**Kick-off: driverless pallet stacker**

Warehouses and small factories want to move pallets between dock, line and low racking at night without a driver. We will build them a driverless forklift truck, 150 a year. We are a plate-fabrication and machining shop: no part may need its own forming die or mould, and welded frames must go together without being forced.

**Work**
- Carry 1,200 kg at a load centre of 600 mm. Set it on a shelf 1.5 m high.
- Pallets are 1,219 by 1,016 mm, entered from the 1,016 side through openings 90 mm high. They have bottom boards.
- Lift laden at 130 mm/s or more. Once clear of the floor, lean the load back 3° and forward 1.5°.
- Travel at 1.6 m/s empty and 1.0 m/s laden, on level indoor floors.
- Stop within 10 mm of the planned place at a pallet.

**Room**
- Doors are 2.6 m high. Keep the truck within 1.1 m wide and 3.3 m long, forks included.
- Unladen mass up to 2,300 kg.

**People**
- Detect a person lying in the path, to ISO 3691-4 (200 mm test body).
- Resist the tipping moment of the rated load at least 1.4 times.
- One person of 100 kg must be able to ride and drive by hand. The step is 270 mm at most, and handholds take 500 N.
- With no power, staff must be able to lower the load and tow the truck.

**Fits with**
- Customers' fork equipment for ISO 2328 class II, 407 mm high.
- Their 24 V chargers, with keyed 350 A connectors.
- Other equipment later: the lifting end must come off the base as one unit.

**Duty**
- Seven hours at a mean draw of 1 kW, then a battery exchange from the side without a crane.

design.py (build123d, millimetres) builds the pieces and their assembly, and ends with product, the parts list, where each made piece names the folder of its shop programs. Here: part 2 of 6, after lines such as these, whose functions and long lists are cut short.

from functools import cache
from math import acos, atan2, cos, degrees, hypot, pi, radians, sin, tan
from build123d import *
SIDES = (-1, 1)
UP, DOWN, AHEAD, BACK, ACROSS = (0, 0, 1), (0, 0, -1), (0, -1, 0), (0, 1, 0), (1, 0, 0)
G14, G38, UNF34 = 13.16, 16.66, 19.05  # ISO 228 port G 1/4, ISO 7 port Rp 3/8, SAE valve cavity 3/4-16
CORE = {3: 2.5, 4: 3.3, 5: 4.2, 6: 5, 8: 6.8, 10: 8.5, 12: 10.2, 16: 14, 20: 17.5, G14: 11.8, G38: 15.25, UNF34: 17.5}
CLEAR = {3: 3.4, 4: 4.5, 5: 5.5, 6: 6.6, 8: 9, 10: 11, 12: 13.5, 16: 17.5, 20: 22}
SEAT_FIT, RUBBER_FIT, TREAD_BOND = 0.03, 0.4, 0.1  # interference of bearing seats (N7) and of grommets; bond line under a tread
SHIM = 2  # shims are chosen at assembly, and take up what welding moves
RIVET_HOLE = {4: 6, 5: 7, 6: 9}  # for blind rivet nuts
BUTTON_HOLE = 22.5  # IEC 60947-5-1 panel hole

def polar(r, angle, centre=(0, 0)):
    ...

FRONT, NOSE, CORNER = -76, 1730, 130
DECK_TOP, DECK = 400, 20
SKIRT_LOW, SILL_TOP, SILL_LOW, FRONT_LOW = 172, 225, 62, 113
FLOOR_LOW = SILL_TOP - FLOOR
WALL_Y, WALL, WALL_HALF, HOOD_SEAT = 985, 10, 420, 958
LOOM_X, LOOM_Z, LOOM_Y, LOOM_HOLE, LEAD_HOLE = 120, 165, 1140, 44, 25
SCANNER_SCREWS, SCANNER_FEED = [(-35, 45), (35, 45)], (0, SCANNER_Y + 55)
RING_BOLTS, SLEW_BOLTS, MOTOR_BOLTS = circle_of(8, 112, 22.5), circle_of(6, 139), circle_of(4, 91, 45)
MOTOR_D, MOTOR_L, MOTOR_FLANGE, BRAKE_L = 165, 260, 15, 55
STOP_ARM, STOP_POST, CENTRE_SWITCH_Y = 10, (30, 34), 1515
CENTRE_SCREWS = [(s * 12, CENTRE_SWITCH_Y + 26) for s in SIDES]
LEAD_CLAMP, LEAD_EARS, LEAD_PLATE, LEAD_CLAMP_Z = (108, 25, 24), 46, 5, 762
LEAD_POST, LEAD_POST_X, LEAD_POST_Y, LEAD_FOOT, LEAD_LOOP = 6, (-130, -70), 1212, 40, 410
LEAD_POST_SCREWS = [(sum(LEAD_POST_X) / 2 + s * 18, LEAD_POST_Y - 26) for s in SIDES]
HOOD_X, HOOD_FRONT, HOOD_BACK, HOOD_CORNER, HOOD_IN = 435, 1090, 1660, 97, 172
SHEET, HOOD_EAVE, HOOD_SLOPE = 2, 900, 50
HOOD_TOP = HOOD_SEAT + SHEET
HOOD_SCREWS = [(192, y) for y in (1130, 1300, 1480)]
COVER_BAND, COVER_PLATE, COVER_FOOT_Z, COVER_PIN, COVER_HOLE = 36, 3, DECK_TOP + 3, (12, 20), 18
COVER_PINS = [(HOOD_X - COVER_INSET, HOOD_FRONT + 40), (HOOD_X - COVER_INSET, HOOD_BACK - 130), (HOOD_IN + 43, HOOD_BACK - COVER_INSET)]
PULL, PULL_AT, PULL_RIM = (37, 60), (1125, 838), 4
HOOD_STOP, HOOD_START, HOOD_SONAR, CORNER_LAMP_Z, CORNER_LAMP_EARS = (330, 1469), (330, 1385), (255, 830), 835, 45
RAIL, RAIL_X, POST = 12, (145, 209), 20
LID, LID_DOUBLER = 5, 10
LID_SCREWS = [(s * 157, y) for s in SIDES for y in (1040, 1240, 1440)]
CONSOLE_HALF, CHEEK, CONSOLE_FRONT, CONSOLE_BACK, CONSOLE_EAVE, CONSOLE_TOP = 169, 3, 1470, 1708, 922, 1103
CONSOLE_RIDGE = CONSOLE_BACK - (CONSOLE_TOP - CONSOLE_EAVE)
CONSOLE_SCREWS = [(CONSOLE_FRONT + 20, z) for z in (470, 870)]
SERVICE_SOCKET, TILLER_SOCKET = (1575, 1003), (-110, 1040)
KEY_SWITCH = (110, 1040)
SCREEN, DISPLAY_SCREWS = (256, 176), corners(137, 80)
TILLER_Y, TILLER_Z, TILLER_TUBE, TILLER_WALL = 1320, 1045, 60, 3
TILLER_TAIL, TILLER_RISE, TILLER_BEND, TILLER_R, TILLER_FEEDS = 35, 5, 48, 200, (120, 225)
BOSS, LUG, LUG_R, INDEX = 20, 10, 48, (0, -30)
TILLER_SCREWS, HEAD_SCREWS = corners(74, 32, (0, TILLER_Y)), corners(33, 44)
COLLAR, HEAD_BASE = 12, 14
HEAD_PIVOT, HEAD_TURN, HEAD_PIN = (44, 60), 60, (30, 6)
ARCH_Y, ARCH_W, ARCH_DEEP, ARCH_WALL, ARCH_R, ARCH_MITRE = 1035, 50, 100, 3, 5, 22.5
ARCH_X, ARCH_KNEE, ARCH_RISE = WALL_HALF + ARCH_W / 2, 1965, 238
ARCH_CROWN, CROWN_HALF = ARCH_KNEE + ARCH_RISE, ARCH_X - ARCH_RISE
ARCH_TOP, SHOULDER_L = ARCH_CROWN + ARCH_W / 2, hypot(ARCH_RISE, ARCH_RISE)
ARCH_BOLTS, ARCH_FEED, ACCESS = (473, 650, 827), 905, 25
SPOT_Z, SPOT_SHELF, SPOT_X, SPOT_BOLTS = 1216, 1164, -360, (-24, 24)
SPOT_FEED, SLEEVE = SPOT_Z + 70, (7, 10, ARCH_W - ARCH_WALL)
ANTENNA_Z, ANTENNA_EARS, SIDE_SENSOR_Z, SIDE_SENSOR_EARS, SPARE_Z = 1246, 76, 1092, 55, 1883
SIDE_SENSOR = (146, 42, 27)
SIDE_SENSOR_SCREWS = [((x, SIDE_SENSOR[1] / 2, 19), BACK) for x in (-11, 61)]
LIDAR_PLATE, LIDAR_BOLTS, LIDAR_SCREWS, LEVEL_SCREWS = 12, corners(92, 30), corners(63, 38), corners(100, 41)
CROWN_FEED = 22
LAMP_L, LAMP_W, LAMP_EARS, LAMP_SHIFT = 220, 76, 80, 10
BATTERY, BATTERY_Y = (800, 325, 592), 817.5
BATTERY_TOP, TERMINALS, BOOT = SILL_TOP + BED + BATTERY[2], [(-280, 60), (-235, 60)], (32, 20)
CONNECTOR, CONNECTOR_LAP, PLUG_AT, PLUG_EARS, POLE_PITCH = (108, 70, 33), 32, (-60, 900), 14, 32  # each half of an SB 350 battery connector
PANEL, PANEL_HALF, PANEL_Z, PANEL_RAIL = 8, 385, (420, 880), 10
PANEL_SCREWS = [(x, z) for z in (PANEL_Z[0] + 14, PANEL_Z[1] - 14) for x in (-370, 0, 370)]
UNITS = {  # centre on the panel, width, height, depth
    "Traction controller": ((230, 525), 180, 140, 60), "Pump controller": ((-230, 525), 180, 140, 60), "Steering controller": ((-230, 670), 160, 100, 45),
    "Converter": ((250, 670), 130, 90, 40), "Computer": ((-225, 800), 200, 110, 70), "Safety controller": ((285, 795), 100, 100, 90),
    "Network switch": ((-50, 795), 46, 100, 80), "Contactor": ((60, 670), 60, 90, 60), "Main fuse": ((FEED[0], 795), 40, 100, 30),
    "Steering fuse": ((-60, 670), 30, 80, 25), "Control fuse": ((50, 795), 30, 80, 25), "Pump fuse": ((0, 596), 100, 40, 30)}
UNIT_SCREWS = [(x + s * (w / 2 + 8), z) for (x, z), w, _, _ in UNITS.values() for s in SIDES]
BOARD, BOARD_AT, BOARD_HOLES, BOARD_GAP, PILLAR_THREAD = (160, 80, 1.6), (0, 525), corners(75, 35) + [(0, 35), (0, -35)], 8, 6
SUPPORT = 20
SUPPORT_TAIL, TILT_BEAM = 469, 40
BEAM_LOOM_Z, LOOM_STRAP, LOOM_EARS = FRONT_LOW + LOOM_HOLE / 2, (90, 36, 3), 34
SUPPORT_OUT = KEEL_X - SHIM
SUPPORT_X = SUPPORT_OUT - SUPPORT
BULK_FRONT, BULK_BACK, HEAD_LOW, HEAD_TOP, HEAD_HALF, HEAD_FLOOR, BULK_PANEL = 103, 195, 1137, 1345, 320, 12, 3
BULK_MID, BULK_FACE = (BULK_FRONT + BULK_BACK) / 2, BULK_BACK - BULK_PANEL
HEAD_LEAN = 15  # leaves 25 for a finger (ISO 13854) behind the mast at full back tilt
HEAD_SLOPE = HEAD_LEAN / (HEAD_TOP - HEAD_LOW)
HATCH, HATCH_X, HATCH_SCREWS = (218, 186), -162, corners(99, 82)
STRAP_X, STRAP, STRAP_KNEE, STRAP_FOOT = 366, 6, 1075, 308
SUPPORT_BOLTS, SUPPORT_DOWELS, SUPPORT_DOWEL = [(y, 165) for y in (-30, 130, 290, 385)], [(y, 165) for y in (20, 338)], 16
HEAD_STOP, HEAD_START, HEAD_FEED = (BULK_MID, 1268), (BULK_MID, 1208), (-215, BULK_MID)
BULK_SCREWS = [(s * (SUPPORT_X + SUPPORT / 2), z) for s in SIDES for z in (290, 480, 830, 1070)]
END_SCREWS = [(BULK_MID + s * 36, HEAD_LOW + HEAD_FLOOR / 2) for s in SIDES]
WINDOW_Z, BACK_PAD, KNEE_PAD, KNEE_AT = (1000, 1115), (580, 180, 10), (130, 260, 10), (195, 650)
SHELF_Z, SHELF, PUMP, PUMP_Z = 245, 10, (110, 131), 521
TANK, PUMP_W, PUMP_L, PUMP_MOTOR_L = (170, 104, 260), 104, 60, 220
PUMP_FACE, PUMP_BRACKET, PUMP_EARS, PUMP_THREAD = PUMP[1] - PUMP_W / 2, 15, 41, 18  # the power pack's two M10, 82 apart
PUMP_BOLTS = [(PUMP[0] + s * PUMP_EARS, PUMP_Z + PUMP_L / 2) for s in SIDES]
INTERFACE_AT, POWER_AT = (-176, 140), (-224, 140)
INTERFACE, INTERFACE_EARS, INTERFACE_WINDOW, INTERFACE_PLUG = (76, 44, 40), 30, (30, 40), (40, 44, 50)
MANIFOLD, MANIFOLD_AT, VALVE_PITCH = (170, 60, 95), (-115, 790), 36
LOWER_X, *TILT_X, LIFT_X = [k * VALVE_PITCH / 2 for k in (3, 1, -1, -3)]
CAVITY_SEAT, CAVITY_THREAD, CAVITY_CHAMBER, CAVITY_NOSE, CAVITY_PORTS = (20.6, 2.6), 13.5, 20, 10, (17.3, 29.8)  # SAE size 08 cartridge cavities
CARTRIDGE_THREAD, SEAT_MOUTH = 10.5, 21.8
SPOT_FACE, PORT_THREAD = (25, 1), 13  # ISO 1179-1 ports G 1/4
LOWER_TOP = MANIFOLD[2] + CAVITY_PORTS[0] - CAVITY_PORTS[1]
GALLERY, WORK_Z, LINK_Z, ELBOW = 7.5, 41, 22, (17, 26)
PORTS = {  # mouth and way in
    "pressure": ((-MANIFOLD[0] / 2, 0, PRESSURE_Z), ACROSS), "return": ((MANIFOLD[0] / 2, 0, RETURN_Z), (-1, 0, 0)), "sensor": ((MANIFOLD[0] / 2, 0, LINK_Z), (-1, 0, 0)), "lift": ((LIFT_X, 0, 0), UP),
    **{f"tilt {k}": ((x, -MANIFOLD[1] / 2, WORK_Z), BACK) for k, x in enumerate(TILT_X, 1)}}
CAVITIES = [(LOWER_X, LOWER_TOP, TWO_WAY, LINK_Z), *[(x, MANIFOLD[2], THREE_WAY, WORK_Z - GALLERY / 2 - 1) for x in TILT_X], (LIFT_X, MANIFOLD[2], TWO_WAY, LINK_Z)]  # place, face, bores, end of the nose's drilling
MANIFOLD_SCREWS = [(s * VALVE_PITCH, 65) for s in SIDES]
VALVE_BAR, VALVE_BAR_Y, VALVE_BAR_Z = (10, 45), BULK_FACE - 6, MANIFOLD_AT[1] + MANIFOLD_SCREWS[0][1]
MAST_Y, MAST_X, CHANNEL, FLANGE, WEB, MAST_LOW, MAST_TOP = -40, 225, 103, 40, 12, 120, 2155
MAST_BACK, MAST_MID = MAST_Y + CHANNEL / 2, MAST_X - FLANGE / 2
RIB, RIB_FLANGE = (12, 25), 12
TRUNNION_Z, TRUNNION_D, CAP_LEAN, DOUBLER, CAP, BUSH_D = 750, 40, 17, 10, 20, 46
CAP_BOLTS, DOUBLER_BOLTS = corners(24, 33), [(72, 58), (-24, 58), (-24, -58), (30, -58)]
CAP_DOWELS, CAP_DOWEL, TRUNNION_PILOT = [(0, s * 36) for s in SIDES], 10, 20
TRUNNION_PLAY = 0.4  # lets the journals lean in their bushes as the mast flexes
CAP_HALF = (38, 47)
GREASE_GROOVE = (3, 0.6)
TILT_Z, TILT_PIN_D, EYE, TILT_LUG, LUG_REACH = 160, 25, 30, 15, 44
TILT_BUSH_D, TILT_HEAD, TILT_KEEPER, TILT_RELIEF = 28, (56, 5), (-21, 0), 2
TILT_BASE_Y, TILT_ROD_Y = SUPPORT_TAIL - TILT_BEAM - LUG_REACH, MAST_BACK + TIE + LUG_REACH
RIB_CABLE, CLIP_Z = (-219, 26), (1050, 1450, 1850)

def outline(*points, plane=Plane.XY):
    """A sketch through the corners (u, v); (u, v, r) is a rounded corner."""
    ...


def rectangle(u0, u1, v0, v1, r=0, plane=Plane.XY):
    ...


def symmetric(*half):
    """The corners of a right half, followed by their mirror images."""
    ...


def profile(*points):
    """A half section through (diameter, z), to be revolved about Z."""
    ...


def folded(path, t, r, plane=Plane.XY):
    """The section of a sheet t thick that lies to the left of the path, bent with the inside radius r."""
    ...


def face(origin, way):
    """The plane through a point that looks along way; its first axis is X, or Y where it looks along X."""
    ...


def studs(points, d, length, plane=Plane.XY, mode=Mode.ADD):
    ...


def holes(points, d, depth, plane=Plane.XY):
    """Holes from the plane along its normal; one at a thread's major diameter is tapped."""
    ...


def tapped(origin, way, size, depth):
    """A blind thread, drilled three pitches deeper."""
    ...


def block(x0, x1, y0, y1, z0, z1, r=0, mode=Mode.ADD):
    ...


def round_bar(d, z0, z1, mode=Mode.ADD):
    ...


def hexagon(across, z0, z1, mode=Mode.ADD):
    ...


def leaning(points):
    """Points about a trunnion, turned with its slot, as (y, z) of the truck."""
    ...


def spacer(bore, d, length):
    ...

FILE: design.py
def make_lead_post():
    """Reaches over the steering motor, and holds the fixed end of the leads' loop on the truck's centre line, level with the turning end."""
    with BuildPart() as post:
        (outer, inner), back, half, top = LEAD_POST_X, LEAD_POST_Y + LEAD_POST, LEAD_CLAMP[0] / 2, LEAD_CLAMP_Z + LEAD_CLAMP[1] / 2
        extrude(folded([(LEAD_POST_Y - LEAD_FOOT, DECK_TOP), (back, DECK_TOP), (back, top)], LEAD_POST, 8, Plane.YZ.offset(outer)), half - outer)
        extrude(outline((outer, DECK_TOP), (inner, DECK_TOP), (inner, top - 85, 20), (inner + 50, top - 35, 20), (half, top - 35, 4), (half, top, 4), (outer, top, 30), plane=Plane.XZ.offset(-back)),
                LEAD_POST + LEAD_FOOT, dir=AHEAD, mode=Mode.INTERSECT)
        holes(LEAD_POST_SCREWS, CLEAR[6], LEAD_POST, Plane.XY.offset(DECK_TOP))
        holes([(s * LEAD_EARS, LEAD_CLAMP_Z) for s in SIDES], 5, LEAD_POST, Plane.XZ.offset(-back))
    return post.part


def make_stop_arm():
    """Meets a stop post just beyond each end of the steering range, and flags the centre switch."""
    with BuildPart() as arm:
        extrude(outline(*symmetric((80, 48, 4), (80, 76, 4), (22, 100, 12), (10, 138, 3))), STOP_ARM)
        holes([(0, 0)], MOTOR_D + 2, STOP_ARM)
        holes(MOTOR_BOLTS[:2], CLEAR[8], STOP_ARM)
    return arm.part


def make_stop_post():
    return spacer(CLEAR[10], *STOP_POST)


def make_switch_bracket():
    with BuildPart() as bracket:
        extrude(folded([(CENTRE_SWITCH_Y, 42), (CENTRE_SWITCH_Y, 0), (CENTRE_SWITCH_Y + 38, 0)], 5, 6, Plane.YZ), 22, both=True)
        holes(CENTRE_SCREWS, CLEAR[6], 5)
        holes([(0, 0)], 12, 5, face((0, CENTRE_SWITCH_Y, 26), BACK))
    return bracket.part


# Hood, console and control arm

HOOD_PLAN = [(HOOD_X, HOOD_FRONT), (HOOD_X, HOOD_BACK - HOOD_CORNER), (HOOD_X - HOOD_CORNER, HOOD_BACK), (HOOD_IN, HOOD_BACK)]
CONSOLE_SIDE = [(CONSOLE_BACK, DECK_TOP), (CONSOLE_BACK, CONSOLE_EAVE), (CONSOLE_RIDGE, CONSOLE_TOP), (CONSOLE_FRONT, CONSOLE_TOP), (CONSOLE_FRONT, HOOD_SEAT + LID + 1)]
DISPLAY_FACE = face((0, (CONSOLE_BACK + CONSOLE_RIDGE) / 2, (CONSOLE_EAVE + CONSOLE_TOP) / 2), (0, 1, 1))


def hood_corner(s):
    """The middle of a cover's corner facet, at the height of its lamp; its first axis is up."""
    return Plane((s * (HOOD_X - HOOD_CORNER / 2), HOOD_BACK - HOOD_CORNER / 2, CORNER_LAMP_Z), x_dir=UP, z_dir=(s, 1, 0))


def make_left_hood_wall():
    with BuildPart() as wall:
        extrude(folded(HOOD_PLAN, SHEET, SHEET, Plane.XY.offset(DECK_TOP)), HOOD_EAVE - DECK_TOP - SHEET * cos(radians(HOOD_SLOPE)))
        holes([(0, 0)], BUTTON_HOLE, SHEET, face((HOOD_SONAR[0], HOOD_BACK, HOOD_SONAR[1]), AHEAD))
        holes([(s * CORNER_LAMP_EARS, 0) for s in SIDES], RIVET_HOLE[4], SHEET, hood_corner(1).offset(-SHEET))
        holes([(0, 0)], 14, SHEET, hood_corner(1).offset(-SHEET))
        with BuildSketch(Plane.YZ.offset(HOOD_X)), Locations(PULL_AT):
            RectangleRounded(*PULL, 3)
        extrude(amount=-SHEET, mode=Mode.SUBTRACT)
    return wall.part


def make_right_hood_wall():
    return mirror(make_left_hood_wall(), Plane.YZ)


def make_left_hood_cap():
    """The top of a cover with three sloping facets; the mitres are welded and dressed."""
    slope, mitre, gap = radians(HOOD_SLOPE), tan(pi / 8), 0.5
    setback = 2 * SHEET * tan(slope / 2)
    inset, facet = (HOOD_TOP - HOOD_EAVE) / tan(slope) + setback, (HOOD_TOP - HOOD_EAVE) / sin(slope) - setback
    (x, y0), (_, y1), (x2, y2), (x3, _) = HOOD_PLAN
    edge = [(x - inset, y0), (x - inset, y1 - inset * mitre), (x2 - inset * mitre, y2 - inset), (x3, y2 - inset)]
    with BuildPart() as cap:
        extrude(outline(*edge, (x3, y0), plane=Plane.XY.offset(HOOD_SEAT)), SHEET)
        for k, (a, b) in enumerate(zip(edge, edge[1:])):
            a, b = Vector(*a, HOOD_TOP), Vector(*b, HOOD_TOP)
            along, length = (b - a).normalized(), (b - a).length
            out, first, last = along.cross(Vector(UP)), k > 0, k < 2
            hinge = Axis(a - Vector(0, 0, 2 * SHEET), along)
            revolve(rectangle(gap * first, length - gap * last, -SHEET, 0, plane=Plane(a, x_dir=along, z_dir=out)), hinge, HOOD_SLOPE)
            normal = out * sin(slope) + Vector(UP) * cos(slope)
            flare = facet * cos(slope) * mitre - gap
            extrude(outline((gap * first, 0), (length - gap * last, 0), (length + flare * last, -facet), (-flare * first, -facet),
                            plane=Plane(hinge.position + normal * SHEET, x_dir=along, z_dir=normal)), SHEET)
        holes(HOOD_SCREWS, CLEAR[6], SHEET, Plane.XY.offset(HOOD_SEAT))
        holes([HOOD_STOP, HOOD_START], BUTTON_HOLE, SHEET, Plane.XY.offset(HOOD_SEAT))
    return cap.part


def make_right_hood_cap():
    return mirror(make_left_hood_cap(), Plane.YZ)


def make_cover_foot():
    """Welded inside a cover's lower edge; its three grommets drop over pins in the deck."""
    with BuildPart() as foot:
        inset = SHEET * tan(pi / 8)
        (x, front), (_, knee), (heel, back), (end, _) = HOOD_PLAN
        extrude(folded([(x - SHEET, front), (x - SHEET, knee - inset), (heel - inset, back - SHEET), (end, back - SHEET)], COVER_BAND, 4), COVER_PLATE)
        holes(COVER_PINS, COVER_HOLE, COVER_PLATE)
    return foot.part


def make_cover_rib():
    """Welded inside a cover's front edge, from the foot to the hood rail."""
    with BuildPart() as rib:
        slope, x = radians(HOOD_SLOPE), HOOD_X - SHEET
        eave = HOOD_EAVE - SHEET * tan(pi / 4 - slope / 2)
        extrude(folded([(x, COVER_FOOT_Z + COVER_PLATE), (x, eave), (x - (HOOD_SEAT - eave) / tan(slope), HOOD_SEAT), (RAIL_X[1] + 6, HOOD_SEAT)], COVER_BAND, 4), COVER_PLATE)
    return rib.part


def make_cover_pin():
    with BuildPart() as pin:
        d, high = COVER_PIN
        revolve(profile((0, -10), (8, -10), (8, 0), (d, 0), (d, high - 8), (d - 4, high), (0, high)), Axis.Z)
        hexagon(4, high - 5, high, Mode.SUBTRACT)
    return pin.part


def make_cover_pull():
    """A finger pocket; a barb at each end catches behind the wall."""
    with BuildPart() as pull:
        w, high = (size / 2 for size in PULL)
        block(-w - PULL_RIM, w + PULL_RIM, -high - PULL_RIM, high + PULL_RIM, 0, 2, 5)
        block(0.2 - w, w - 0.2, 0.2 - high, high - 0.2, -16, 0, 3)
        for s in SIDES:
            extrude(outline((s * (high - 1), -SHEET), (s * (high + 0.5), -SHEET), (s * (high - 1), -SHEET - 6), plane=Plane.YZ), 6, both=True)
        block(1.7 - w, w - 1.7, 1.7 - high, high - 1.7, -14.5, 2, 2, Mode.SUBTRACT)
    return pull.part


def make_hood_lid():
    with BuildPart() as lid:
        extrude(outline(*symmetric((WALL_HALF - 1, WALL_Y, 2), (WALL_HALF - 1, HOOD_FRONT - 2, 2), (HOOD_IN - 2, HOOD_FRONT - 2, 3), (HOOD_IN - 2, CONSOLE_FRONT - 1, 2))), LID)
        holes(LID_SCREWS, CLEAR[6], LID)
        holes(TILLER_SCREWS, CLEAR[8], LID)
    return lid.part


def make_lid_doubler():
    """Under the lid: the threads for the control arm's foot."""
    with BuildPart() as plate:
        extrude(rectangle(-100, 100, TILLER_Y - 60, TILLER_Y + 60, 8), LID_DOUBLER)
        holes(TILLER_SCREWS, 8, LID_DOUBLER)
    return plate.part


def make_console():
    with BuildPart() as console:
        extrude(folded(CONSOLE_SIDE, SHEET, SHEET, Plane.YZ), CONSOLE_HALF - CHEEK, both=True)
        extrude(rectangle(-SCREEN[0] / 2, SCREEN[0] / 2, -SCREEN[1] / 2, SCREEN[1] / 2, 3, DISPLAY_FACE), -SHEET, mode=Mode.SUBTRACT)
        holes(DISPLAY_SCREWS, RIVET_HOLE[4], SHEET, DISPLAY_FACE.offset(-SHEET))
        holes([TILLER_SOCKET, KEY_SWITCH], BUTTON_HOLE, SHEET, Plane.XZ.offset(-CONSOLE_FRONT - SHEET))
    return console.part


def make_console_cheek():
    with BuildPart() as cheek:
        extrude(outline(CONSOLE_SIDE[0], *[(*p, 2 * SHEET) for p in CONSOLE_SIDE[1:4]], (CONSOLE_FRONT, DECK_TOP)), CHEEK)
        holes(CONSOLE_SCREWS, RIVET_HOLE[6], CHEEK)
        holes([SERVICE_SOCKET], BUTTON_HOLE, CHEEK)
    return cheek.part


def tiller_path():
    """Start, beginning, middle and end of the bend, and tip of the control arm, as (y, z) from its pivot."""
    start = polar(TILLER_TAIL, -TILLER_RISE)
    first = polar(TILLER_FEEDS[0], 180 - TILLER_RISE, start)
    centre = polar(TILLER_R, 90 - TILLER_RISE, first)
    middle, last = (polar(TILLER_R, 270 - TILLER_RISE - TILLER_BEND * f, centre) for f in (0.5, 1))
    return start, first, middle, last, polar(TILLER_FEEDS[1], 180 - TILLER_RISE - TILLER_BEND, last)


def tiller_plane(k):
    """The plane across the control arm at its start (0) or its tip (-1)."""
    return face((0, *tiller_path()[k]), (0, *polar(1, 180 - TILLER_RISE - (TILLER_BEND if k else 0))))


def make_control_arm():
    with BuildPart() as arm:
        start, first, middle, last, tip = tiller_path()
        with BuildLine(Plane.YZ) as path:
            Line(start, first)
            ThreePointArc(first, middle, last)
            Line(last, tip)
        with BuildSketch(tiller_plane(0)):
            RectangleRounded(TILLER_TUBE, TILLER_TUBE, 6)
            RectangleRounded(TILLER_TUBE - 2 * TILLER_WALL, TILLER_TUBE - 2 * TILLER_WALL, 6 - TILLER_WALL, mode=Mode.SUBTRACT)
        sweep(path=path.wire())
        holes([(0, 0)], CLEAR[16], TILLER_TUBE, Plane.YZ.offset(-TILLER_TUBE / 2))
    return arm.part


def make_arm_plug():
    """Closes the arm's tail and guides the head's cable."""
    with BuildPart() as plug:
        half, inside = TILLER_TUBE / 2, (TILLER_TUBE + RUBBER_FIT) / 2 - TILLER_WALL
        block(-half, half, -half, half, -3, 0, 6)
        block(-inside, inside, -inside, inside, 0, 12, 6 - TILLER_WALL)
        holes([(0, 18)], 8, 15, Plane.XY.offset(-3))
    return plug.part


def make_arm_boss():
    with BuildPart() as boss:
        round_bar(2 * LUG_R - 8, 0, BOSS)
        holes([(0, 0)], CLEAR[16], BOSS)
        holes([INDEX], 8, BOSS)
    return boss.part


def make_arm_collar():
    with BuildPart() as collar:
        extrude(rectangle(-48, 48, -58, 58, 8), COLLAR)
        holes([(0, 0)], 30, COLLAR)
        holes(HEAD_SCREWS, CLEAR[6], COLLAR)
    return collar.part


def make_arm_lug():
    with BuildPart() as lug:
        block(-LUG_R, LUG_R, HOOD_SEAT + LID + LUG - TILLER_Z, 0, 0, LUG)
        round_bar(2 * LUG_R, 0, LUG)
        holes([(0, 0)], CLEAR[16], LUG)
        holes([INDEX], CLEAR[8], LUG)
    return lug.part


def make_arm_foot():
    with BuildPart() as foot:
        extrude(rectangle(-90, 90, TILLER_Y - LUG_R - 4, TILLER_Y + LUG_R + 4, 8), LUG)
        holes(TILLER_SCREWS, CLEAR[8], LUG)
    return foot.part


def make_control_base():
    """The head's pivot, with the steering sensor and a centring spring inside; the slot ends the head's turn."""
    with BuildPart() as base:
        r, pin = HEAD_PIN
        block(-42, 42, -54, 54, 0, HEAD_BASE, 8)
        round_bar(HEAD_PIVOT[0], HEAD_BASE, HEAD_PIVOT[1])
        with BuildSketch(Plane.XY.offset(HEAD_BASE)):
            SlotArc(Edge.make_three_point_arc(*[polar(r, 90 + k * HEAD_TURN) for k in (-1, 0, 1)]), pin)
        extrude(amount=-7, mode=Mode.SUBTRACT)
        holes(HEAD_SCREWS, 6, 12)
    return base.part


def make_control_head():
    """Neck, body with the horn, reverse and lift buttons, and two twist grips. The rider steers by turning it."""
    with BuildPart() as head:
        (r, pin), low = HEAD_PIN, HEAD_BASE + 0.2
        loft([rectangle(-38, 38, -40, 40, 12, Plane.XY.offset(low)), rectangle(-46, 46, -40, 36, 12, Plane.XY.offset(95))])
        extrude(outline(*symmetric((50, 40, 30), (128, 85, 25), (128, 215, 8), (100, 215, 8), (100, 125, 10), (58, 125, 10), (42, 225, 16)), plane=Plane.XZ.offset(12)), 45)
        studs([(-34, 180)], 28, 220, Plane.YZ.offset(-110))
        round_bar(HEAD_PIVOT[0] + 0.1, low, HEAD_PIVOT[1] + 0.2, Mode.SUBTRACT)
        studs([(0, r)], pin - 0.1, 6, Plane.XY.offset(low - 6))
    return head.part


# Arch

def arch_length(length, start, end):
    """Tube along Z, mitred at both ends; +X is the outside of the arch."""
    with BuildPart() as tube:
        with BuildSketch(Plane.XY.offset(-ARCH_W)):
            RectangleRounded(ARCH_W, ARCH_DEEP, ARCH_R)
            RectangleRounded(ARCH_W - 2 * ARCH_WALL, ARCH_DEEP - 2 * ARCH_WALL, ARCH_R - ARCH_WALL, mode=Mode.SUBTRACT)
        extrude(amount=length + 2 * ARCH_W)
        split(bisect_by=Plane((0, 0, 0), z_dir=(tan(radians(start)), 0, 1)), keep=Keep.TOP)
        split(bisect_by=Plane((0, 0, length), z_dir=(-tan(radians(end)), 0, 1)), keep=Keep.BOTTOM)
    return tube.part


OUTER_WALL, INNER_WALL = Plane.YZ.offset(ARCH_W / 2 - ARCH_WALL), Plane.YZ.offset(-ARCH_W / 2)


def make_left_arch_leg():
    with BuildPart() as leg:
        add(arch_length(ARCH_KNEE - DECK_TOP, 0, ARCH_MITRE))
        holes([(0, z - DECK_TOP) for z in ARCH_BOLTS], ACCESS, ARCH_WALL, OUTER_WALL)
        holes([(0, z - DECK_TOP) for z in ARCH_BOLTS], CLEAR[12], ARCH_WALL, INNER_WALL)
        holes([(0, ARCH_FEED - DECK_TOP)], LEAD_HOLE + 5, ARCH_WALL, INNER_WALL)
        holes([(y, SPARE_Z - DECK_TOP) for y in SPOT_BOLTS], 5, ARCH_WALL, INNER_WALL)
    return leg.part


def make_right_arch_leg():
    """Also carries the spot lamp, the antenna and the side sensor."""
    with BuildPart() as leg:
        add(make_left_arch_leg())
        holes([(y, SPOT_Z - DECK_TOP) for y in SPOT_BOLTS], CLEAR[6], ARCH_WALL, OUTER_WALL)
        holes([(y, SPOT_Z - DECK_TOP) for y in SPOT_BOLTS], SLEEVE[1] + 0.2, ARCH_WALL, INNER_WALL)
        holes([(0, SPOT_FEED - DECK_TOP)], 11, ARCH_WALL, INNER_WALL)
        for y, z, ears in ((ARCH_DEEP / 2, ANTENNA_Z, ANTENNA_EARS), (ARCH_WALL - ARCH_DEEP / 2, SIDE_SENSOR_Z, SIDE_SENSOR_EARS)):
            holes([(0, z - DECK_TOP + s * ears) for s in SIDES], RIVET_HOLE[4], ARCH_WALL, Plane.XZ.offset(-y))
            holes([(0, z - DECK_TOP)], 11, ARCH_WALL, Plane.XZ.offset(-y))
    return leg.part


def make_arch_shoulder():
    with BuildPart() as shoulder:
        add(arch_length(SHOULDER_L, ARCH_MITRE, ARCH_MITRE))
        middle = SHOULDER_L / 2 + LAMP_SHIFT
        holes([(0, middle + s * LAMP_EARS) for s in SIDES], RIVET_HOLE[5], ARCH_WALL, OUTER_WALL)
        holes([(0, middle)], 14, ARCH_WALL, OUTER_WALL)
    return shoulder.part


def make_arch_crown():
    with BuildPart() as crown:
        add(arch_length(2 * CROWN_HALF, ARCH_MITRE, ARCH_MITRE))
        holes([(y, CROWN_HALF + x) for x, y in LIDAR_BOLTS], CLEAR[6], ARCH_WALL, OUTER_WALL)
        holes([(y, CROWN_HALF + x) for x, y in LIDAR_BOLTS], SLEEVE[1] + 0.2, ARCH_WALL, INNER_WALL)
        holes([(0, CROWN_HALF)], CROWN_FEED, ARCH_WALL, Plane.XZ.offset(ARCH_DEEP / 2 - ARCH_WALL))
    return crown.part


def make_lidar_plate():
    with BuildPart() as plate:
        extrude(rectangle(-108, 108, -66, 66, 6), LIDAR_PLATE)
        holes(LIDAR_BOLTS, CLEAR[6], LIDAR_PLATE)
        holes(LIDAR_SCREWS + LEVEL_SCREWS, 5, LIDAR_PLATE)
    return plate.part


def make_lidar_strap():
    with BuildPart() as plate:
        extrude(rectangle(-108, 108, -44, 44, 6), 3)
        holes(LIDAR_BOLTS, CLEAR[6], 3)
    return plate.part


def make_spot_bracket():
    with BuildPart() as bracket:
        extrude(folded([(-WALL_HALF, SPOT_Z + 16), (-WALL_HALF, SPOT_SHELF), (SPOT_X + 50, SPOT_SHELF)], 3, 3, Plane.XZ), 38, both=True)
        holes([(y, SPOT_Z) for y in SPOT_BOLTS], CLEAR[6], 3, Plane.YZ.offset(-WALL_HALF))
        holes([(SPOT_X, 0)], CLEAR[8], 3, Plane.XY.offset(SPOT_SHELF))
    return bracket.part


def make_arch_sleeve():
    """Keeps a screw from crushing the arch's tube."""
    return ring(*SLEEVE)


def make_lidar_base():
    with BuildPart() as base:
        block(-70, 70, -46, 46, 0, 5, 6)
        block(-53, 53, -55, 55, 0, 36, 14)
        for x in (-25, 0, 25):
            studs([(x, 20)], 14, 14, Plane.XZ.offset(55))
        holes(LIDAR_SCREWS, CLEAR[5], 5)
    return base.part


def make_lidar_body():
    with BuildPart() as body:
        block(-53, 53, -55, 55, 36, 58, 14)
        chamfer(body.edges().group_by(Axis.Z)[-1], 6)
        round_bar(30, 58, 108)
        revolve(profile((0, 108), (84, 108), (84, 113), (60, 118), (0, 118)), Axis.Z)
    return body.part


def make_lidar_window():
    with BuildPart() as window:
        revolve(profile((30, 58), (70, 58), (63, 108), (30, 108)), Axis.Z)
    return window.part


def lamp_section(x0, x1):
    with BuildPart() as body:
        extrude(outline(*symmetric((LAMP_W / 2, 8), (LAMP_W / 2, 38, 28)), plane=Plane.YZ.offset(x0)), x1 - x0)
    return body.part


def make_signal_lamp():
    """Half-round body with a gap for three lenses, and the mouth of its sounder in the lower end."""
    with BuildPart() as lamp:
        block(-LAMP_L / 2, LAMP_L / 2, -LAMP_W / 2, LAMP_W / 2, 0, 8)
        add([lamp_section(-LAMP_L / 2, -45), lamp_section(45, LAMP_L / 2)])
        fillet([e for s in (0, -1) for e in lamp.edges().group_by(Axis.X)[s] if e.center().Z > 1], 7)
        ears = [(s * LAMP_EARS, 0) for s in SIDES]
        holes(ears, CLEAR[5], 8)
        holes(ears, 10, 30, Plane.XY.offset(8))
        holes([(0, 17)], 22, 6, Plane.YZ.offset(-LAMP_L / 2))
    return lamp.part


def make_spot_lamp():
    with BuildPart() as lamp:
        revolve(profile((0, -24), (60, -24), (100, -8), (100, 22), (90, 22), (90, 19), (0, 19)), Axis.Z)
        block(-11, 11, -62, -40, -11, 11)
        studs([(0, 0)], 14, 12, Plane.XY.offset(-36))
        holes([(0, 0)], 8, 14, face((0, -62, 0), BACK))
    return lamp.part


# Bought units in plain cases

def make_case(w, h, deep, ears, size, r=4):
    """A unit that two screws hold through its own depth, each ears from the middle along X."""
    with BuildPart() as case:
        block(-w / 2, w / 2, -h / 2, h / 2, 0, deep, r)
        chamfer(case.edges().group_by(Axis.Z)[-1], 1.5)
        holes([(s * ears, 0) for s in SIDES], size, deep)
    return case.part


def make_antenna():
    with BuildPart() as antenna:
        add(make_case(176, 22, 9, ANTENNA_EARS, CLEAR[4]))
        round_bar(14, 9, 17)
        studs([(s * 39, 0) for s in SIDES], 6, 1.5, Plane.XY.offset(9))
    return antenna.part


def make_side_sensor():
    with BuildPart() as sensor:
        add(make_case(*SIDE_SENSOR, SIDE_SENSOR_EARS, CLEAR[4]))
        for point, way in SIDE_SENSOR_SCREWS:
            holes([(0, 0)], 4, 10, face(point, way).offset(-10))
    return sensor.part


def make_battery_connector():
    """The truck's half, open toward -X."""  # the sprung contacts are left out
    with BuildPart() as socket:
        length, wide, deep = CONNECTOR
        add(make_case(*CONNECTOR, PLUG_EARS, CLEAR[6]))
        block(-length / 2, CONNECTOR_LAP - length / 2, 6 - wide / 2, wide / 2 - 6, 4, deep - 4, mode=Mode.SUBTRACT)
    return socket.part


def make_battery_plug():
    """The battery's half, with its handle: pulled out, it isolates the truck and goes into the charger's connector."""
    with BuildPart() as plug:
        length, wide, deep = CONNECTOR
        nose = CONNECTOR_LAP - length / 2
        handle = nose - length + 30
        block(nose - length, -length / 2, -wide / 2, wide / 2, 0.5, deep, 4)
        block(-length / 2, nose - 1, 6.2 - wide / 2, wide / 2 - 6.2, 4.2, deep - 4.2, 2)
        block(handle - 10, handle + 10, -10, 10, deep, deep + 36, 4)
        studs([(handle, deep + 40)], 24, 100, Plane.XZ.offset(-50))
    return plug.part


def make_panel_unit(name):
    """A case on a base plate, finned if it is wide, with a plain terminal block at top and bottom."""
    _, w, h, deep = UNITS[name]
    with BuildPart() as unit:
        block(-w / 2 - 16, w / 2 + 16, -h / 2, h / 2, 0, 4, 4)
        block(-w / 2, w / 2, -h / 2, h / 2, 4, deep, 4)
        if w > 120:
            for k in range(-2, 3):
                block(k * 20 - 5, k * 20 + 5, -h / 2 + 22, h / 2 - 22, deep - 6, deep, mode=Mode.SUBTRACT)
        for s in SIDES:
            block(-min(w / 2 - 6, 45), min(w / 2 - 6, 45), s * (h / 2 - 12) - 8, s * (h / 2 - 12) + 8, deep, deep + 8, 2)
        holes([(s * (w / 2 + 8), 0) for s in SIDES], CLEAR[5], 4)
    return unit.part


def make_electronics_panel():
    with BuildPart() as panel:
        extrude(rectangle(-PANEL_HALF, PANEL_HALF, *PANEL_Z, 6), PANEL)
        holes(PANEL_SCREWS, CLEAR[6], PANEL)
        holes(UNIT_SCREWS, 5, PANEL)
        holes([(BOARD_AT[0] + x, BOARD_AT[1] + z) for x, z in BOARD_HOLES], 3, PANEL)
    return panel.part


def make_output_board():
    with BuildPart() as board:
        extrude(rectangle(-BOARD[0] / 2, BOARD[0] / 2, -BOARD[1] / 2, BOARD[1] / 2), BOARD[2])
        holes(BOARD_HOLES, 3.2, BOARD[2])
    return board.part


def make_board_pillar():
    with BuildPart() as pillar:
        hexagon(5.5, 0, BOARD_GAP)
        round_bar(3, -PILLAR_THREAD, 0)
        round_bar(3, 1, BOARD_GAP, Mode.SUBTRACT)
    return pillar.part


def make_battery():
    with BuildPart() as battery:
        w, deep, high = BATTERY
        block(-w / 2, w / 2, -deep / 2, deep / 2, 0, high, 8)
        block(8 - w / 2, w / 2 - 8, 8 - deep / 2, deep / 2 - 8, high - 4, high, 4, Mode.SUBTRACT)
        studs(TERMINALS, 24, 14, Plane.XY.offset(high - 4))
        for s in SIDES:
            holes([(0, 0)], 30, 8, face((s * w / 2, 0, high - 45), (-s, 0, 0)))
    return battery.part


def make_terminal_boot():
    with BuildPart() as boot:
        d, high = BOOT
        revolve(profile((24, 0), (d, 0), (d, high - 4), (d - 8, high), (12, high), (12, 14), (24, 14)), Axis.Z)
    return boot.part


def make_display():
    with BuildPart() as display:
        block(-SCREEN[0] / 2 - 18, SCREEN[0] / 2 + 18, -SCREEN[1] / 2 - 12, SCREEN[1] / 2 + 12, 0, 4, 6)
        block(-SCREEN[0] / 2 + 1, SCREEN[0] / 2 - 1, -SCREEN[1] / 2 + 1, SCREEN[1] / 2 - 1, -40, 0, 4)
        block(-SCREEN[0] / 2 + 4, SCREEN[0] / 2 - 4, -SCREEN[1] / 2 + 4, SCREEN[1] / 2 - 4, 2, 4, mode=Mode.SUBTRACT)
        holes(DISPLAY_SCREWS, CLEAR[4], 4)
    return display.part


def make_pane(w, h, t):
    with BuildPart() as pane:
        block(-w / 2, w / 2, -h / 2, h / 2, 0, t)
    return pane.part


def make_scanner():
    with BuildPart() as scanner:
        block(-56, 56, 0, 112, 0, 92, 12)
        for x, z in SCANNER_SCREWS:
            holes([(0, 0)], 6, 12, face((x, 0, z), BACK))
    return scanner.part


def make_optic(d, high):
    with BuildPart() as optic:
        revolve(profile((0, 0), (0.8 * d, 0), (d, high), (0, high)), Axis.Z)
    return optic.part


def make_button(d, high):
    """The bezel of a panel device, with its M22 neck and contact block."""
    with BuildPart() as body:
        revolve(profile((0, -40), (20, -40), (20, -14), (22, -14), (22, 0), (d, 0), (d, 3), (30, 4), (30, high), (0, high)), Axis.Z)
    return body.part


def make_knob(d, high):
    with BuildPart() as knob:
        round_bar(d, 0, high)
        fillet(knob.edges().sort_by(Axis.Z)[-1], high / 2)
    return knob.part


def make_socket():
    with BuildPart() as socket:
        add(make_button(31, 6))
        block(-17, 17, -17, 17, 0, 30, 5)
    return socket.part


def make_key_switch():
    with BuildPart() as switch:
        add(make_button(31, 8))
        extrude(outline(*symmetric((4, 8), (4, 14), (11, 18, 3), (11, 36, 6)), plane=Plane.YZ), 1.5, both=True)
    return switch.part


def make_interface_plug():
    """Latches into its socket from under the shelf."""
    with BuildPart() as plug:
        (w, deep), (hood_w, hood_deep, high) = INTERFACE_WINDOW, INTERFACE_PLUG
        block(1 - w / 2, w / 2 - 1, 1 - deep / 2, deep / 2 - 1, -SHELF - 2, 0, 3)
        block(-hood_w / 2, hood_w / 2, -hood_deep / 2, hood_deep / 2, -high, -SHELF - 2, 4)
    return plug.part


def make_corner_lamp():
    with BuildPart() as lamp:
        with BuildSketch():
            Ellipse(CORNER_LAMP_EARS + 12, 38)
        extrude(amount=4)
        with BuildSketch():
            Ellipse(CORNER_LAMP_EARS - 6, 32)
        extrude(amount=16)
        holes([(s * CORNER_LAMP_EARS, 0) for s in SIDES], CLEAR[4], 4)
    return lamp.part


def make_plug(hole, bore=0, deep=5):
    """A rubber plug for a hole; with a bore, a grommet."""
    with BuildPart() as plug:
        d, head = hole + RUBBER_FIT, hole + 8
        revolve(profile((bore, -deep), (d, -deep), (d, 0), (head, 0), (head - 3, 2), (bore, 2)), Axis.Z)
    return plug.part


def rivet_nut_thread(size, t):
    return -t - 1, -t - 1 - 1.25 * size


def make_rivet_nut(size, t):
    """As set in a wall t thick, its thin head flush with the face."""
    with BuildPart() as piece:
        d, (start, end) = RIVET_HOLE[size], rivet_nut_thread(size, t)
        revolve(profile((size + 0.4, 0), (d, 0), (d, -t), (d + 2.5, -t), (d + 2.5, start), (d, start), (d, end), (size, end), (size, start), (size + 0.4, start)), Axis.Z)
    return piece.part


def make_cable_clip():
    with BuildPart() as clip:
        reach = -RIB_CABLE[0] - MAST_MID - RIB[0] / 2
        block(-8, 8, -10, 10, 0, 2, 2)
        block(-4.5, 4.5, -5, 5, 2, reach + 4.5)
        holes([(0, reach)], 5.2, 10, Plane.XZ.offset(-5))
    return clip.part


def make_fitting(size, across, high, reach, bore=0):
    """A screw-in fitting, gland or switch: thread, hexagon and nipple."""
    with BuildPart() as fitting:
        round_bar(size, -reach, 0)
        hexagon(across, 0, 8)
        round_bar(across - 4, 8, high)
        if bore:
            round_bar(bore, -reach, high, Mode.SUBTRACT)
    return fitting.part


# Bulkhead and mast supports

def trunnion_slot():
    return outline(*leaning([(0, -TRUNNION_D / 2 - 1), (0, TRUNNION_D / 2 + 1), (-90, TRUNNION_D / 2 + 1), (-90, -TRUNNION_D / 2 - 1)]))

def make_mast_support():
    """Bolts to a keel, and takes a trunnion in its slot."""
    with BuildPart() as support:
        extrude(outline((FRONT, FRONT_LOW), (SUPPORT_TAIL, FRONT_LOW), (SUPPORT_TAIL, FLOOR_LOW - 2), (BULK_FACE, FLOOR_LOW - 2), (BULK_FACE, HEAD_LOW), (20, HEAD_LOW, 5), (-8, 845, 12),
                        (FRONT, 845, 6), (FRONT, 822, 3), (-98, 815, 5), (-98, 690, 5), (FRONT, 640, 20)), SUPPORT)
        extrude(trunnion_slot(), SUPPORT, mode=Mode.SUBTRACT)
        holes([(MAST_Y, TRUNNION_Z)], TRUNNION_D + 2, SUPPORT)
        holes(leaning(CAP_BOLTS + DOUBLER_BOLTS), 10, SUPPORT)
        holes(SUPPORT_BOLTS, CLEAR[16], SUPPORT)
        holes(SUPPORT_DOWELS, SUPPORT_DOWEL - 0.02, SUPPORT)
        holes(leaning(CAP_DOWELS), CAP_DOWEL - 0.02, SUPPORT)
        for _, z in BULK_SCREWS[:4]:
            tapped((BULK_FACE, z, SUPPORT / 2), (-1, 0, 0), 6, 12)
    return support.part


def make_support_shim():
    with BuildPart() as shim:
        extrude(rectangle(FRONT + 20, SUPPORT_BOLTS[-1][0] + 30, FRONT_LOW, FLOOR_LOW - 5, 4), SHIM)
        holes(SUPPORT_BOLTS + SUPPORT_DOWELS, CLEAR[16], SHIM)
    return shim.part


def make_doubler():
    with BuildPart() as plate:
        extrude(outline(*[(*p, 12) for p in leaning([(-39, -72), (50, -72), (88, 30), (88, 72), (-39, 72)])]), DOUBLER)
        extrude(trunnion_slot(), DOUBLER, mode=Mode.SUBTRACT)
        holes([(MAST_Y, TRUNNION_Z)], TRUNNION_D + 2, DOUBLER)
        holes(leaning(CAP_BOLTS + DOUBLER_BOLTS), CLEAR[10], DOUBLER)
        holes(leaning(CAP_DOWELS), CAP_DOWEL + 0.02, DOUBLER)
    return plate.part


def make_trunnion_cap():
    with BuildPart() as cap:
        w, high = CAP_HALF
        extrude(rectangle(-w, w, -high, high, 8), CAP)
        holes([(0, 0)], CORE[6], w, face((-w, 0, CAP / 2), ACROSS))
        holes([(0, 0)], 6, 8, face((-w, 0, CAP / 2), ACROSS))
        holes([(0, 0)], BUSH_D, CAP)
        holes(CAP_BOLTS, CLEAR[10], CAP)
        holes(CAP_DOWELS, CAP_DOWEL + 0.02, CAP)
    return cap.part


def make_trunnion_bush():
    """Grease from the cap's nipple runs round the outer groove, and through a cross hole into the inner one."""
    with BuildPart() as bush:
        d, (wide, deep) = BUSH_D + 0.08, GREASE_GROOVE
        low, top, outer, inner = (CAP - wide) / 2, (CAP + wide) / 2, BUSH_D - 2 * deep, TRUNNION_D + 2 * deep
        revolve(profile((TRUNNION_D + 1, 0), (d, 0), (d, low), (outer, low), (outer, top), (d, top), (d, CAP - 0.5), (d - 1, CAP),
                        (TRUNNION_D, CAP), (TRUNNION_D, top), (inner, top), (inner, low), (TRUNNION_D, low), (TRUNNION_D, 0.5)), Axis.Z)
        holes([(0, 0)], 2.5, BUSH_D, face((0, 0, CAP / 2), BACK))
    return bush.part


def make_grease_nipple():
    with BuildPart() as nipple:
        revolve(profile((0, -5.5), (6, -5.5), (6, 3), (4.8, 4), (4.8, 6), (6.5, 7), (6.5, 8), (4, 10), (0, 10)), Axis.Z)
        hexagon(7, 0, 3)
    return nipple.part


TRUNNION_END = SUPPORT_OUT + DOUBLER + CAP + SHIM + 0.3


def make_trunnion():
    """Its pilot places it in the rail's web for welding."""
    with BuildPart() as pin:
        d, boss, end = TRUNNION_D - TRUNNION_PLAY, SUPPORT_X - MAST_X - 2, TRUNNION_END - MAST_X
        pilot, foot = TRUNNION_PILOT - 0.05, 0.5 - WEB
        revolve(profile((0, foot), (pilot - 1, foot), (pilot, foot + 0.5), (pilot, 0), (70, 0), (70, boss - 1), (68, boss), (d, boss), (d, end - 1), (d - 2, end), (0, end)), Axis.Z)
        tapped((0, 0, end), DOWN, 12, 24)
    return pin.part


def make_trunnion_washer():
    return spacer(CLEAR[12], 50, 5)


def make_tilt_beam():
    """The looms lie in two slots that are open below, so that they come away with their plugs on."""
    with BuildPart() as beam:
        extrude(rectangle(-SUPPORT_X, SUPPORT_X, FRONT_LOW, FLOOR_LOW - 2), TILT_BEAM)
        with BuildSketch(), Locations(*[(s * LOOM_X, FRONT_LOW) for s in SIDES]):
            SlotCenterToCenter(2 * (BEAM_LOOM_Z - FRONT_LOW), LOOM_HOLE, rotation=90)
        extrude(amount=TILT_BEAM, mode=Mode.SUBTRACT)
        for x in [side * LOOM_X + s * LOOM_EARS for side in SIDES for s in SIDES]:
            tapped((x, FRONT_LOW, TILT_BEAM / 2), BACK, 6, 16)
    return beam.part


def make_loom_bush():
    """Slit, so that it opens over a finished loom."""
    with BuildPart() as bush:
        bore, d, flange = LOOM_HOLE - 6, LOOM_HOLE + RUBBER_FIT, LOOM_HOLE + 8
        revolve(profile((bore, -3), (flange, -3), (flange, 0), (d, 0), (d, TILT_BEAM), (flange, TILT_BEAM), (flange, TILT_BEAM + 3), (bore, TILT_BEAM + 3)), Axis.Z)
        block(-0.25, 0.25, 0, flange, -3, TILT_BEAM + 3, mode=Mode.SUBTRACT)
    return bush.part


def make_loom_strap():
    with BuildPart() as strap:
        w, deep, t = LOOM_STRAP
        extrude(rectangle(-w / 2, w / 2, -deep / 2, deep / 2, 4), t)
        holes([(s * LOOM_EARS, 0) for s in SIDES], CLEAR[6], t)
    return strap.part


def make_tilt_lug():
    with BuildPart() as lug:
        extrude(outline((-LUG_REACH, -36), (28, -26, 20), (28, 26, 20), (-LUG_REACH, 36)), TILT_LUG)
        holes([(0, 0)], TILT_PIN_D, TILT_LUG)
        holes([TILT_KEEPER], 6, TILT_LUG)
    return lug.part


TILT_GRIP, TILT_JOURNAL = EYE + 4 + 2 * TILT_LUG, TILT_PIN_D - 0.05


def make_tilt_pin():
    """A screw through its head keeps it still in the lugs, so that only the bush in the cylinder's eye runs on it."""
    with BuildPart() as pin:
        d, groove, (head, thick) = TILT_JOURNAL, TILT_GRIP + 0.6, TILT_HEAD
        revolve(profile((0, -thick), (head - 1, -thick), (head, 0.5 - thick), (head, 0), (d - 0.6, 0), (d - 0.6, TILT_RELIEF), (d, TILT_RELIEF),
                        (d, groove), (23.9, groove), (23.9, groove + 1.3), (d, groove + 1.3), (d, groove + 5), (d - 2, groove + 6), (0, groove + 6)), Axis.Z)  # DIN 471 groove
        holes([TILT_KEEPER], CLEAR[6], thick, Plane.XY.offset(-thick))
    return pin.part


def make_tilt_barrel():
    """Along Z from its eye."""
    with BuildPart() as barrel:
        round_bar(75, 32, 195)
        block(-EYE / 2, EYE / 2, -18, 18, 0, 32)
        studs([(0, 0)], 48, EYE, Plane.YZ.offset(-EYE / 2))
        holes([(0, 0)], TILT_BUSH_D, EYE, Plane.YZ.offset(-EYE / 2))
        round_bar(63.1, 75, 170, Mode.SUBTRACT)
        round_bar(32.1, 170, 195, Mode.SUBTRACT)
        studs([(0, 88), (0, 165)], 22, 20, Plane.YZ.offset(-54))
    return barrel.part


def make_tilt_rod():
    with BuildPart() as rod:
        eye = TILT_BASE_Y - TILT_ROD_Y
        round_bar(63, 97, 127)
        round_bar(32, 127, eye - 30)
        block(-EYE / 2, EYE / 2, -18, 18, eye - 30, eye)
        studs([(0, eye)], 48, EYE, Plane.YZ.offset(-EYE / 2))
        holes([(0, eye)], TILT_BUSH_D, EYE, Plane.YZ.offset(-EYE / 2))
    return rod.part


def make_pump_shelf():
    with BuildPart() as shelf:
        extrude(rectangle(-SUPPORT_X, SUPPORT_X, 82, BULK_FACE), SHELF)
        holes([(x, y + s * INTERFACE_EARS) for x, y in (INTERFACE_AT, POWER_AT) for s in SIDES], 6, SHELF)
        with BuildSketch(), Locations(INTERFACE_AT, POWER_AT):
            RectangleRounded(*INTERFACE_WINDOW, 3)
        extrude(amount=SHELF, mode=Mode.SUBTRACT)
        extrude(rectangle(-150, -10, 104, 172, 12), SHELF, mode=Mode.SUBTRACT)
    return shelf.part


def make_pump_bracket():
    """Welded to the left mast support; it carries the power pack by its pump block."""
    with BuildPart() as bracket:
        tip, low, top = PUMP[0] - PUMP_W / 2 - 6, PUMP_Z + 2, PUMP_Z + PUMP_L - 2
        extrude(outline((tip, low, 8), (SUPPORT_X, low), (SUPPORT_X, top + 80), (PUMP[0] + PUMP_W / 2, top, 20), (tip, top, 8)), PUMP_BRACKET)
        holes(PUMP_BOLTS, CLEAR[10], PUMP_BRACKET)
    return bracket.part


def make_tank():
    """Hangs from the pump block, clear of the shelf."""
    with BuildPart() as tank:
        w, deep, high = TANK
        block(-w / 2, w / 2, -deep / 2, deep / 2, -high, 0, 14)
        block(3 - w / 2, w / 2 - 3, 3 - deep / 2, deep / 2 - 3, 3 - high, -3, 11, Mode.SUBTRACT)
        studs([(68, 0)], 26, 30)
    return tank.part


def make_pump():
    with BuildPart() as pump:
        half = PUMP_W / 2
        block(-half, half, -half, half, 0, PUMP_L, 4)
        for s in SIDES:
            tapped((s * PUMP_EARS, -half, PUMP_L / 2), BACK, 10, PUMP_THREAD)
        studs([(0, 40)], 22, 22, Plane.YZ.offset(-74))
        studs([(0, 14)], 22, 22, Plane.YZ.offset(-74))
    return pump.part


def make_pump_motor():
    with BuildPart() as motor:
        revolve(profile((0, 0), (104, 0), (104, PUMP_MOTOR_L - 10), (90, PUMP_MOTOR_L), (0, PUMP_MOTOR_L)), Axis.Z)
        block(-30, 30, -20, 20, PUMP_MOTOR_L, PUMP_MOTOR_L + 20, 4)
    return motor.part


def cavity_steps(bores):
    """For each sealing bore: its diameter, the mouth of its 30 degree lead-in, and the depths at which it begins and ends."""
    above = [(CORE[UNF34], CAVITY_CHAMBER), *[bore[:2] for bore in bores]]
    return [(d, wider - 0.2, start, end) for (d, end, _), (wider, start) in zip(bores, above)]


def cavity(top, bores, nose):
    """O-ring seat with its 30 degree lead-in, thread, chamber, sealing bores and the drilling under the nose."""
    with BuildPart() as room:
        seat, deep = CAVITY_SEAT
        points = [(0, 0), (SEAT_MOUTH, 0), (seat, (SEAT_MOUTH - seat) / 2 / tan(radians(30))), (seat, deep), (UNF34, deep), (UNF34, CAVITY_THREAD), (CORE[UNF34], CAVITY_THREAD), (CORE[UNF34], CAVITY_CHAMBER)]
        for d, mouth, start, end in cavity_steps(bores):
            points += [(mouth, start), (d, start + (mouth - d) / 2 / tan(radians(30))), (d, end)]
        points += [(CAVITY_NOSE, bores[-1][1]), (CAVITY_NOSE, top - nose), (0, top - nose)]
        revolve(profile(*[(d, top - depth) for d, depth in points]), Axis.Z)
    return room.part


def make_manifold():
    """Four cartridges. The pressure gallery passes the side ports of the lift valve and both tilt valves. The return gallery passes the tilt valves' middle ports and
    the side port of the lowering valve, which is sunk to meet it. A link joins the noses of lift and lowering valve to the cylinder's port; the tilt valves' noses open to the front."""
    with BuildPart() as manifold:
        w, deep, high = MANIFOLD
        block(-w / 2, w / 2, -deep / 2, deep / 2, 0, high)
        block(VALVE_PITCH, w / 2, -deep / 2, deep / 2, LOWER_TOP, high, mode=Mode.SUBTRACT)
        add([Pos(x, 0) * cavity(top, bores, nose) for x, top, bores, nose in CAVITIES], mode=Mode.SUBTRACT)
        reach = w / 2 + TILT_X[0] - 5
        galleries = {"pressure": (GALLERY, reach), "return": (GALLERY, reach), "sensor": (CORE[G14], w / 2 - LIFT_X), "lift": (CORE[G14], LINK_Z)}
        for name, (mouth, way) in PORTS.items():
            holes([(0, 0)], *galleries.get(name, (GALLERY, deep / 2)), face(mouth, way))
            holes([(0, 0)], *SPOT_FACE, face(mouth, way))
            tapped(mouth, way, G14, SPOT_FACE[1] + PORT_THREAD)
        for x, z in MANIFOLD_SCREWS:
            tapped((x, deep / 2, z), AHEAD, 8, 16)
    return manifold.part


def make_valve(bores, override=False):
    """A cartridge with its coil; each land is grooved for an O-ring. override: a knob that opens it by hand."""  # the poppet or spool in its cage is left out
    with BuildPart() as valve:
        points = [(0, 0), (17, 0), (17, CAVITY_SEAT[1]), (UNF34, CAVITY_SEAT[1]), (UNF34, CARTRIDGE_THREAD)]
        for d, _, seal in bores:
            cage, land, groove = d - 3, d - 0.06, d - 2.9
            points += [(cage, points[-1][1]), (cage, seal - 2.4), (land, seal - 2.4), (land, seal - 1.2), (groove, seal - 1.2), (groove, seal + 1.2), (land, seal + 1.2), (land, seal + 2.4)]
        revolve(profile(*[(d, -depth) for d, depth in [*points, (0, points[-1][1])]]), Axis.Z)
        hexagon(24, 0, 10)
        round_bar(34, 10, 58)
        block(-11, 11, -34, -12, 25, 50, 3)
        if override:
            revolve(profile((0, 58), (10, 58), (10, 66), (22, 66), (22, 77), (20, 78), (0, 78)), Axis.Z)
    return valve.part


def make_elbow():
    """An adjustable elbow fitting; its nipple points along +Y."""
    with BuildPart() as elbow:
        z, reach = ELBOW
        add(make_fitting(G14, 19, z, 10))
        block(-9, 9, -9, 9, z - 9, z + 9, 2)
        studs([(0, 0)], 15, reach, face((0, 0, z), BACK))
        round_bar(7, -10, z + 3.5, Mode.SUBTRACT)
        holes([(0, 0)], 6.5, reach, face((0, 0, z), BACK))
    return elbow.part


def make_valve_bar():
    with BuildPart() as bar:
        extrude(rectangle(-SUPPORT_X, SUPPORT_X, -VALVE_BAR[1] / 2, VALVE_BAR[1] / 2), VALVE_BAR[0])
        holes([(MANIFOLD_AT[0] + x, 0) for x, _ in MANIFOLD_SCREWS], CLEAR[8], VALVE_BAR[0])
    return bar.part


def make_bulkhead_panel():
    """Comes off toward the rider's platform, and opens the pump and the valves."""
    with BuildPart() as panel:
        extrude(rectangle(-SUPPORT_OUT, SUPPORT_OUT, SILL_TOP + 12, HEAD_LOW - 1), BULK_PANEL)
        for x0, x1 in ((-235, -150), (-125, -12), (12, 125), (150, 235)):
            extrude(rectangle(x0, x1, *WINDOW_Z, 4), BULK_PANEL, mode=Mode.SUBTRACT)
        holes(BULK_SCREWS, CLEAR[6], BULK_PANEL)
    return panel.part


def make_head_floor():
    with BuildPart() as plate:
        half = HEAD_HALF - BULK_PANEL
        extrude(rectangle(-half, half, BULK_FRONT + SHEET + HEAD_SLOPE * HEAD_FLOOR, BULK_BACK - SHEET), HEAD_FLOOR)
        holes([HEAD_FEED], LEAD_HOLE, HEAD_FLOOR)
        for s in SIDES:
            for y, z in END_SCREWS:
                tapped((s * half, y, z - HEAD_LOW), (-s, 0, 0), 5, 12)
    return plate.part


HATCH_FACE = face((HATCH_X, BULK_FRONT + HEAD_LEAN / 2, (HEAD_LOW + HEAD_TOP) / 2), (0, HEAD_LOW - HEAD_TOP, HEAD_LEAN))


def make_head_cover():
    with BuildPart() as cover:
        extrude(folded([(BULK_BACK - SHEET, HEAD_TOP), (BULK_FRONT + HEAD_LEAN, HEAD_TOP), (BULK_FRONT + HEAD_SLOPE, HEAD_LOW + 1)], SHEET, SHEET, Plane.YZ), HEAD_HALF - BULK_PANEL, both=True)
        extrude(rectangle(22 - HATCH[0] / 2, HATCH[0] / 2 - 22, 22 - HATCH[1] / 2, HATCH[1] / 2 - 22, 8, HATCH_FACE), -SHEET, mode=Mode.SUBTRACT)
        holes(HATCH_SCREWS, RIVET_HOLE[4], SHEET, HATCH_FACE.offset(-SHEET))
    return cover.part


def make_head_hatch():
    with BuildPart() as hatch:
        extrude(rectangle(-HATCH[0] / 2, HATCH[0] / 2, -HATCH[1] / 2, HATCH[1] / 2, 3), SHEET)
        holes(HATCH_SCREWS, CLEAR[4], SHEET)
    return hatch.part


def make_head_back():
    with BuildPart() as plate:
        extrude(rectangle(BULK_PANEL - HEAD_HALF, HEAD_HALF - BULK_PANEL, HEAD_LOW, HEAD_TOP), SHEET)
    return plate.part


def make_head_end():
    with BuildPart() as plate:
        extrude(outline((BULK_FRONT, HEAD_LOW - 3), (BULK_BACK, HEAD_LOW - 3), (BULK_BACK, HEAD_TOP, 2), (BULK_FRONT + HEAD_LEAN, HEAD_TOP, 2 * SHEET)), BULK_PANEL)
        holes([HEAD_STOP, HEAD_START], BUTTON_HOLE, BULK_PANEL)
        holes(END_SCREWS, CLEAR[5], BULK_PANEL)
    return plate.part


def make_grab_strap():
    with BuildPart() as strap:
        path = [(SUPPORT_OUT + 20, SILL_TOP), (STRAP_X, SILL_TOP), (STRAP_X, STRAP_KNEE), (HEAD_HALF - 6, HEAD_LOW), (SUPPORT_OUT + 4, HEAD_LOW)]
        extrude(folded(path, STRAP, 8, Plane.XZ), (BULK_BACK - BULK_FRONT) / 2 - SHEET, both=True)
        holes([(STRAP_FOOT, 0)], CLEAR[8], STRAP, Plane.XY.offset(SILL_TOP))
    return strap.part


def cushion(w, h, t):
    with BuildPart() as pad:
        extrude(rectangle(-w / 2, w / 2, -h / 2, h / 2, 10), t)
    return pad.part


def make_back_pad():
    return cushion(*BACK_PAD)


def make_knee_pad():
    return cushion(*KNEE_PAD)
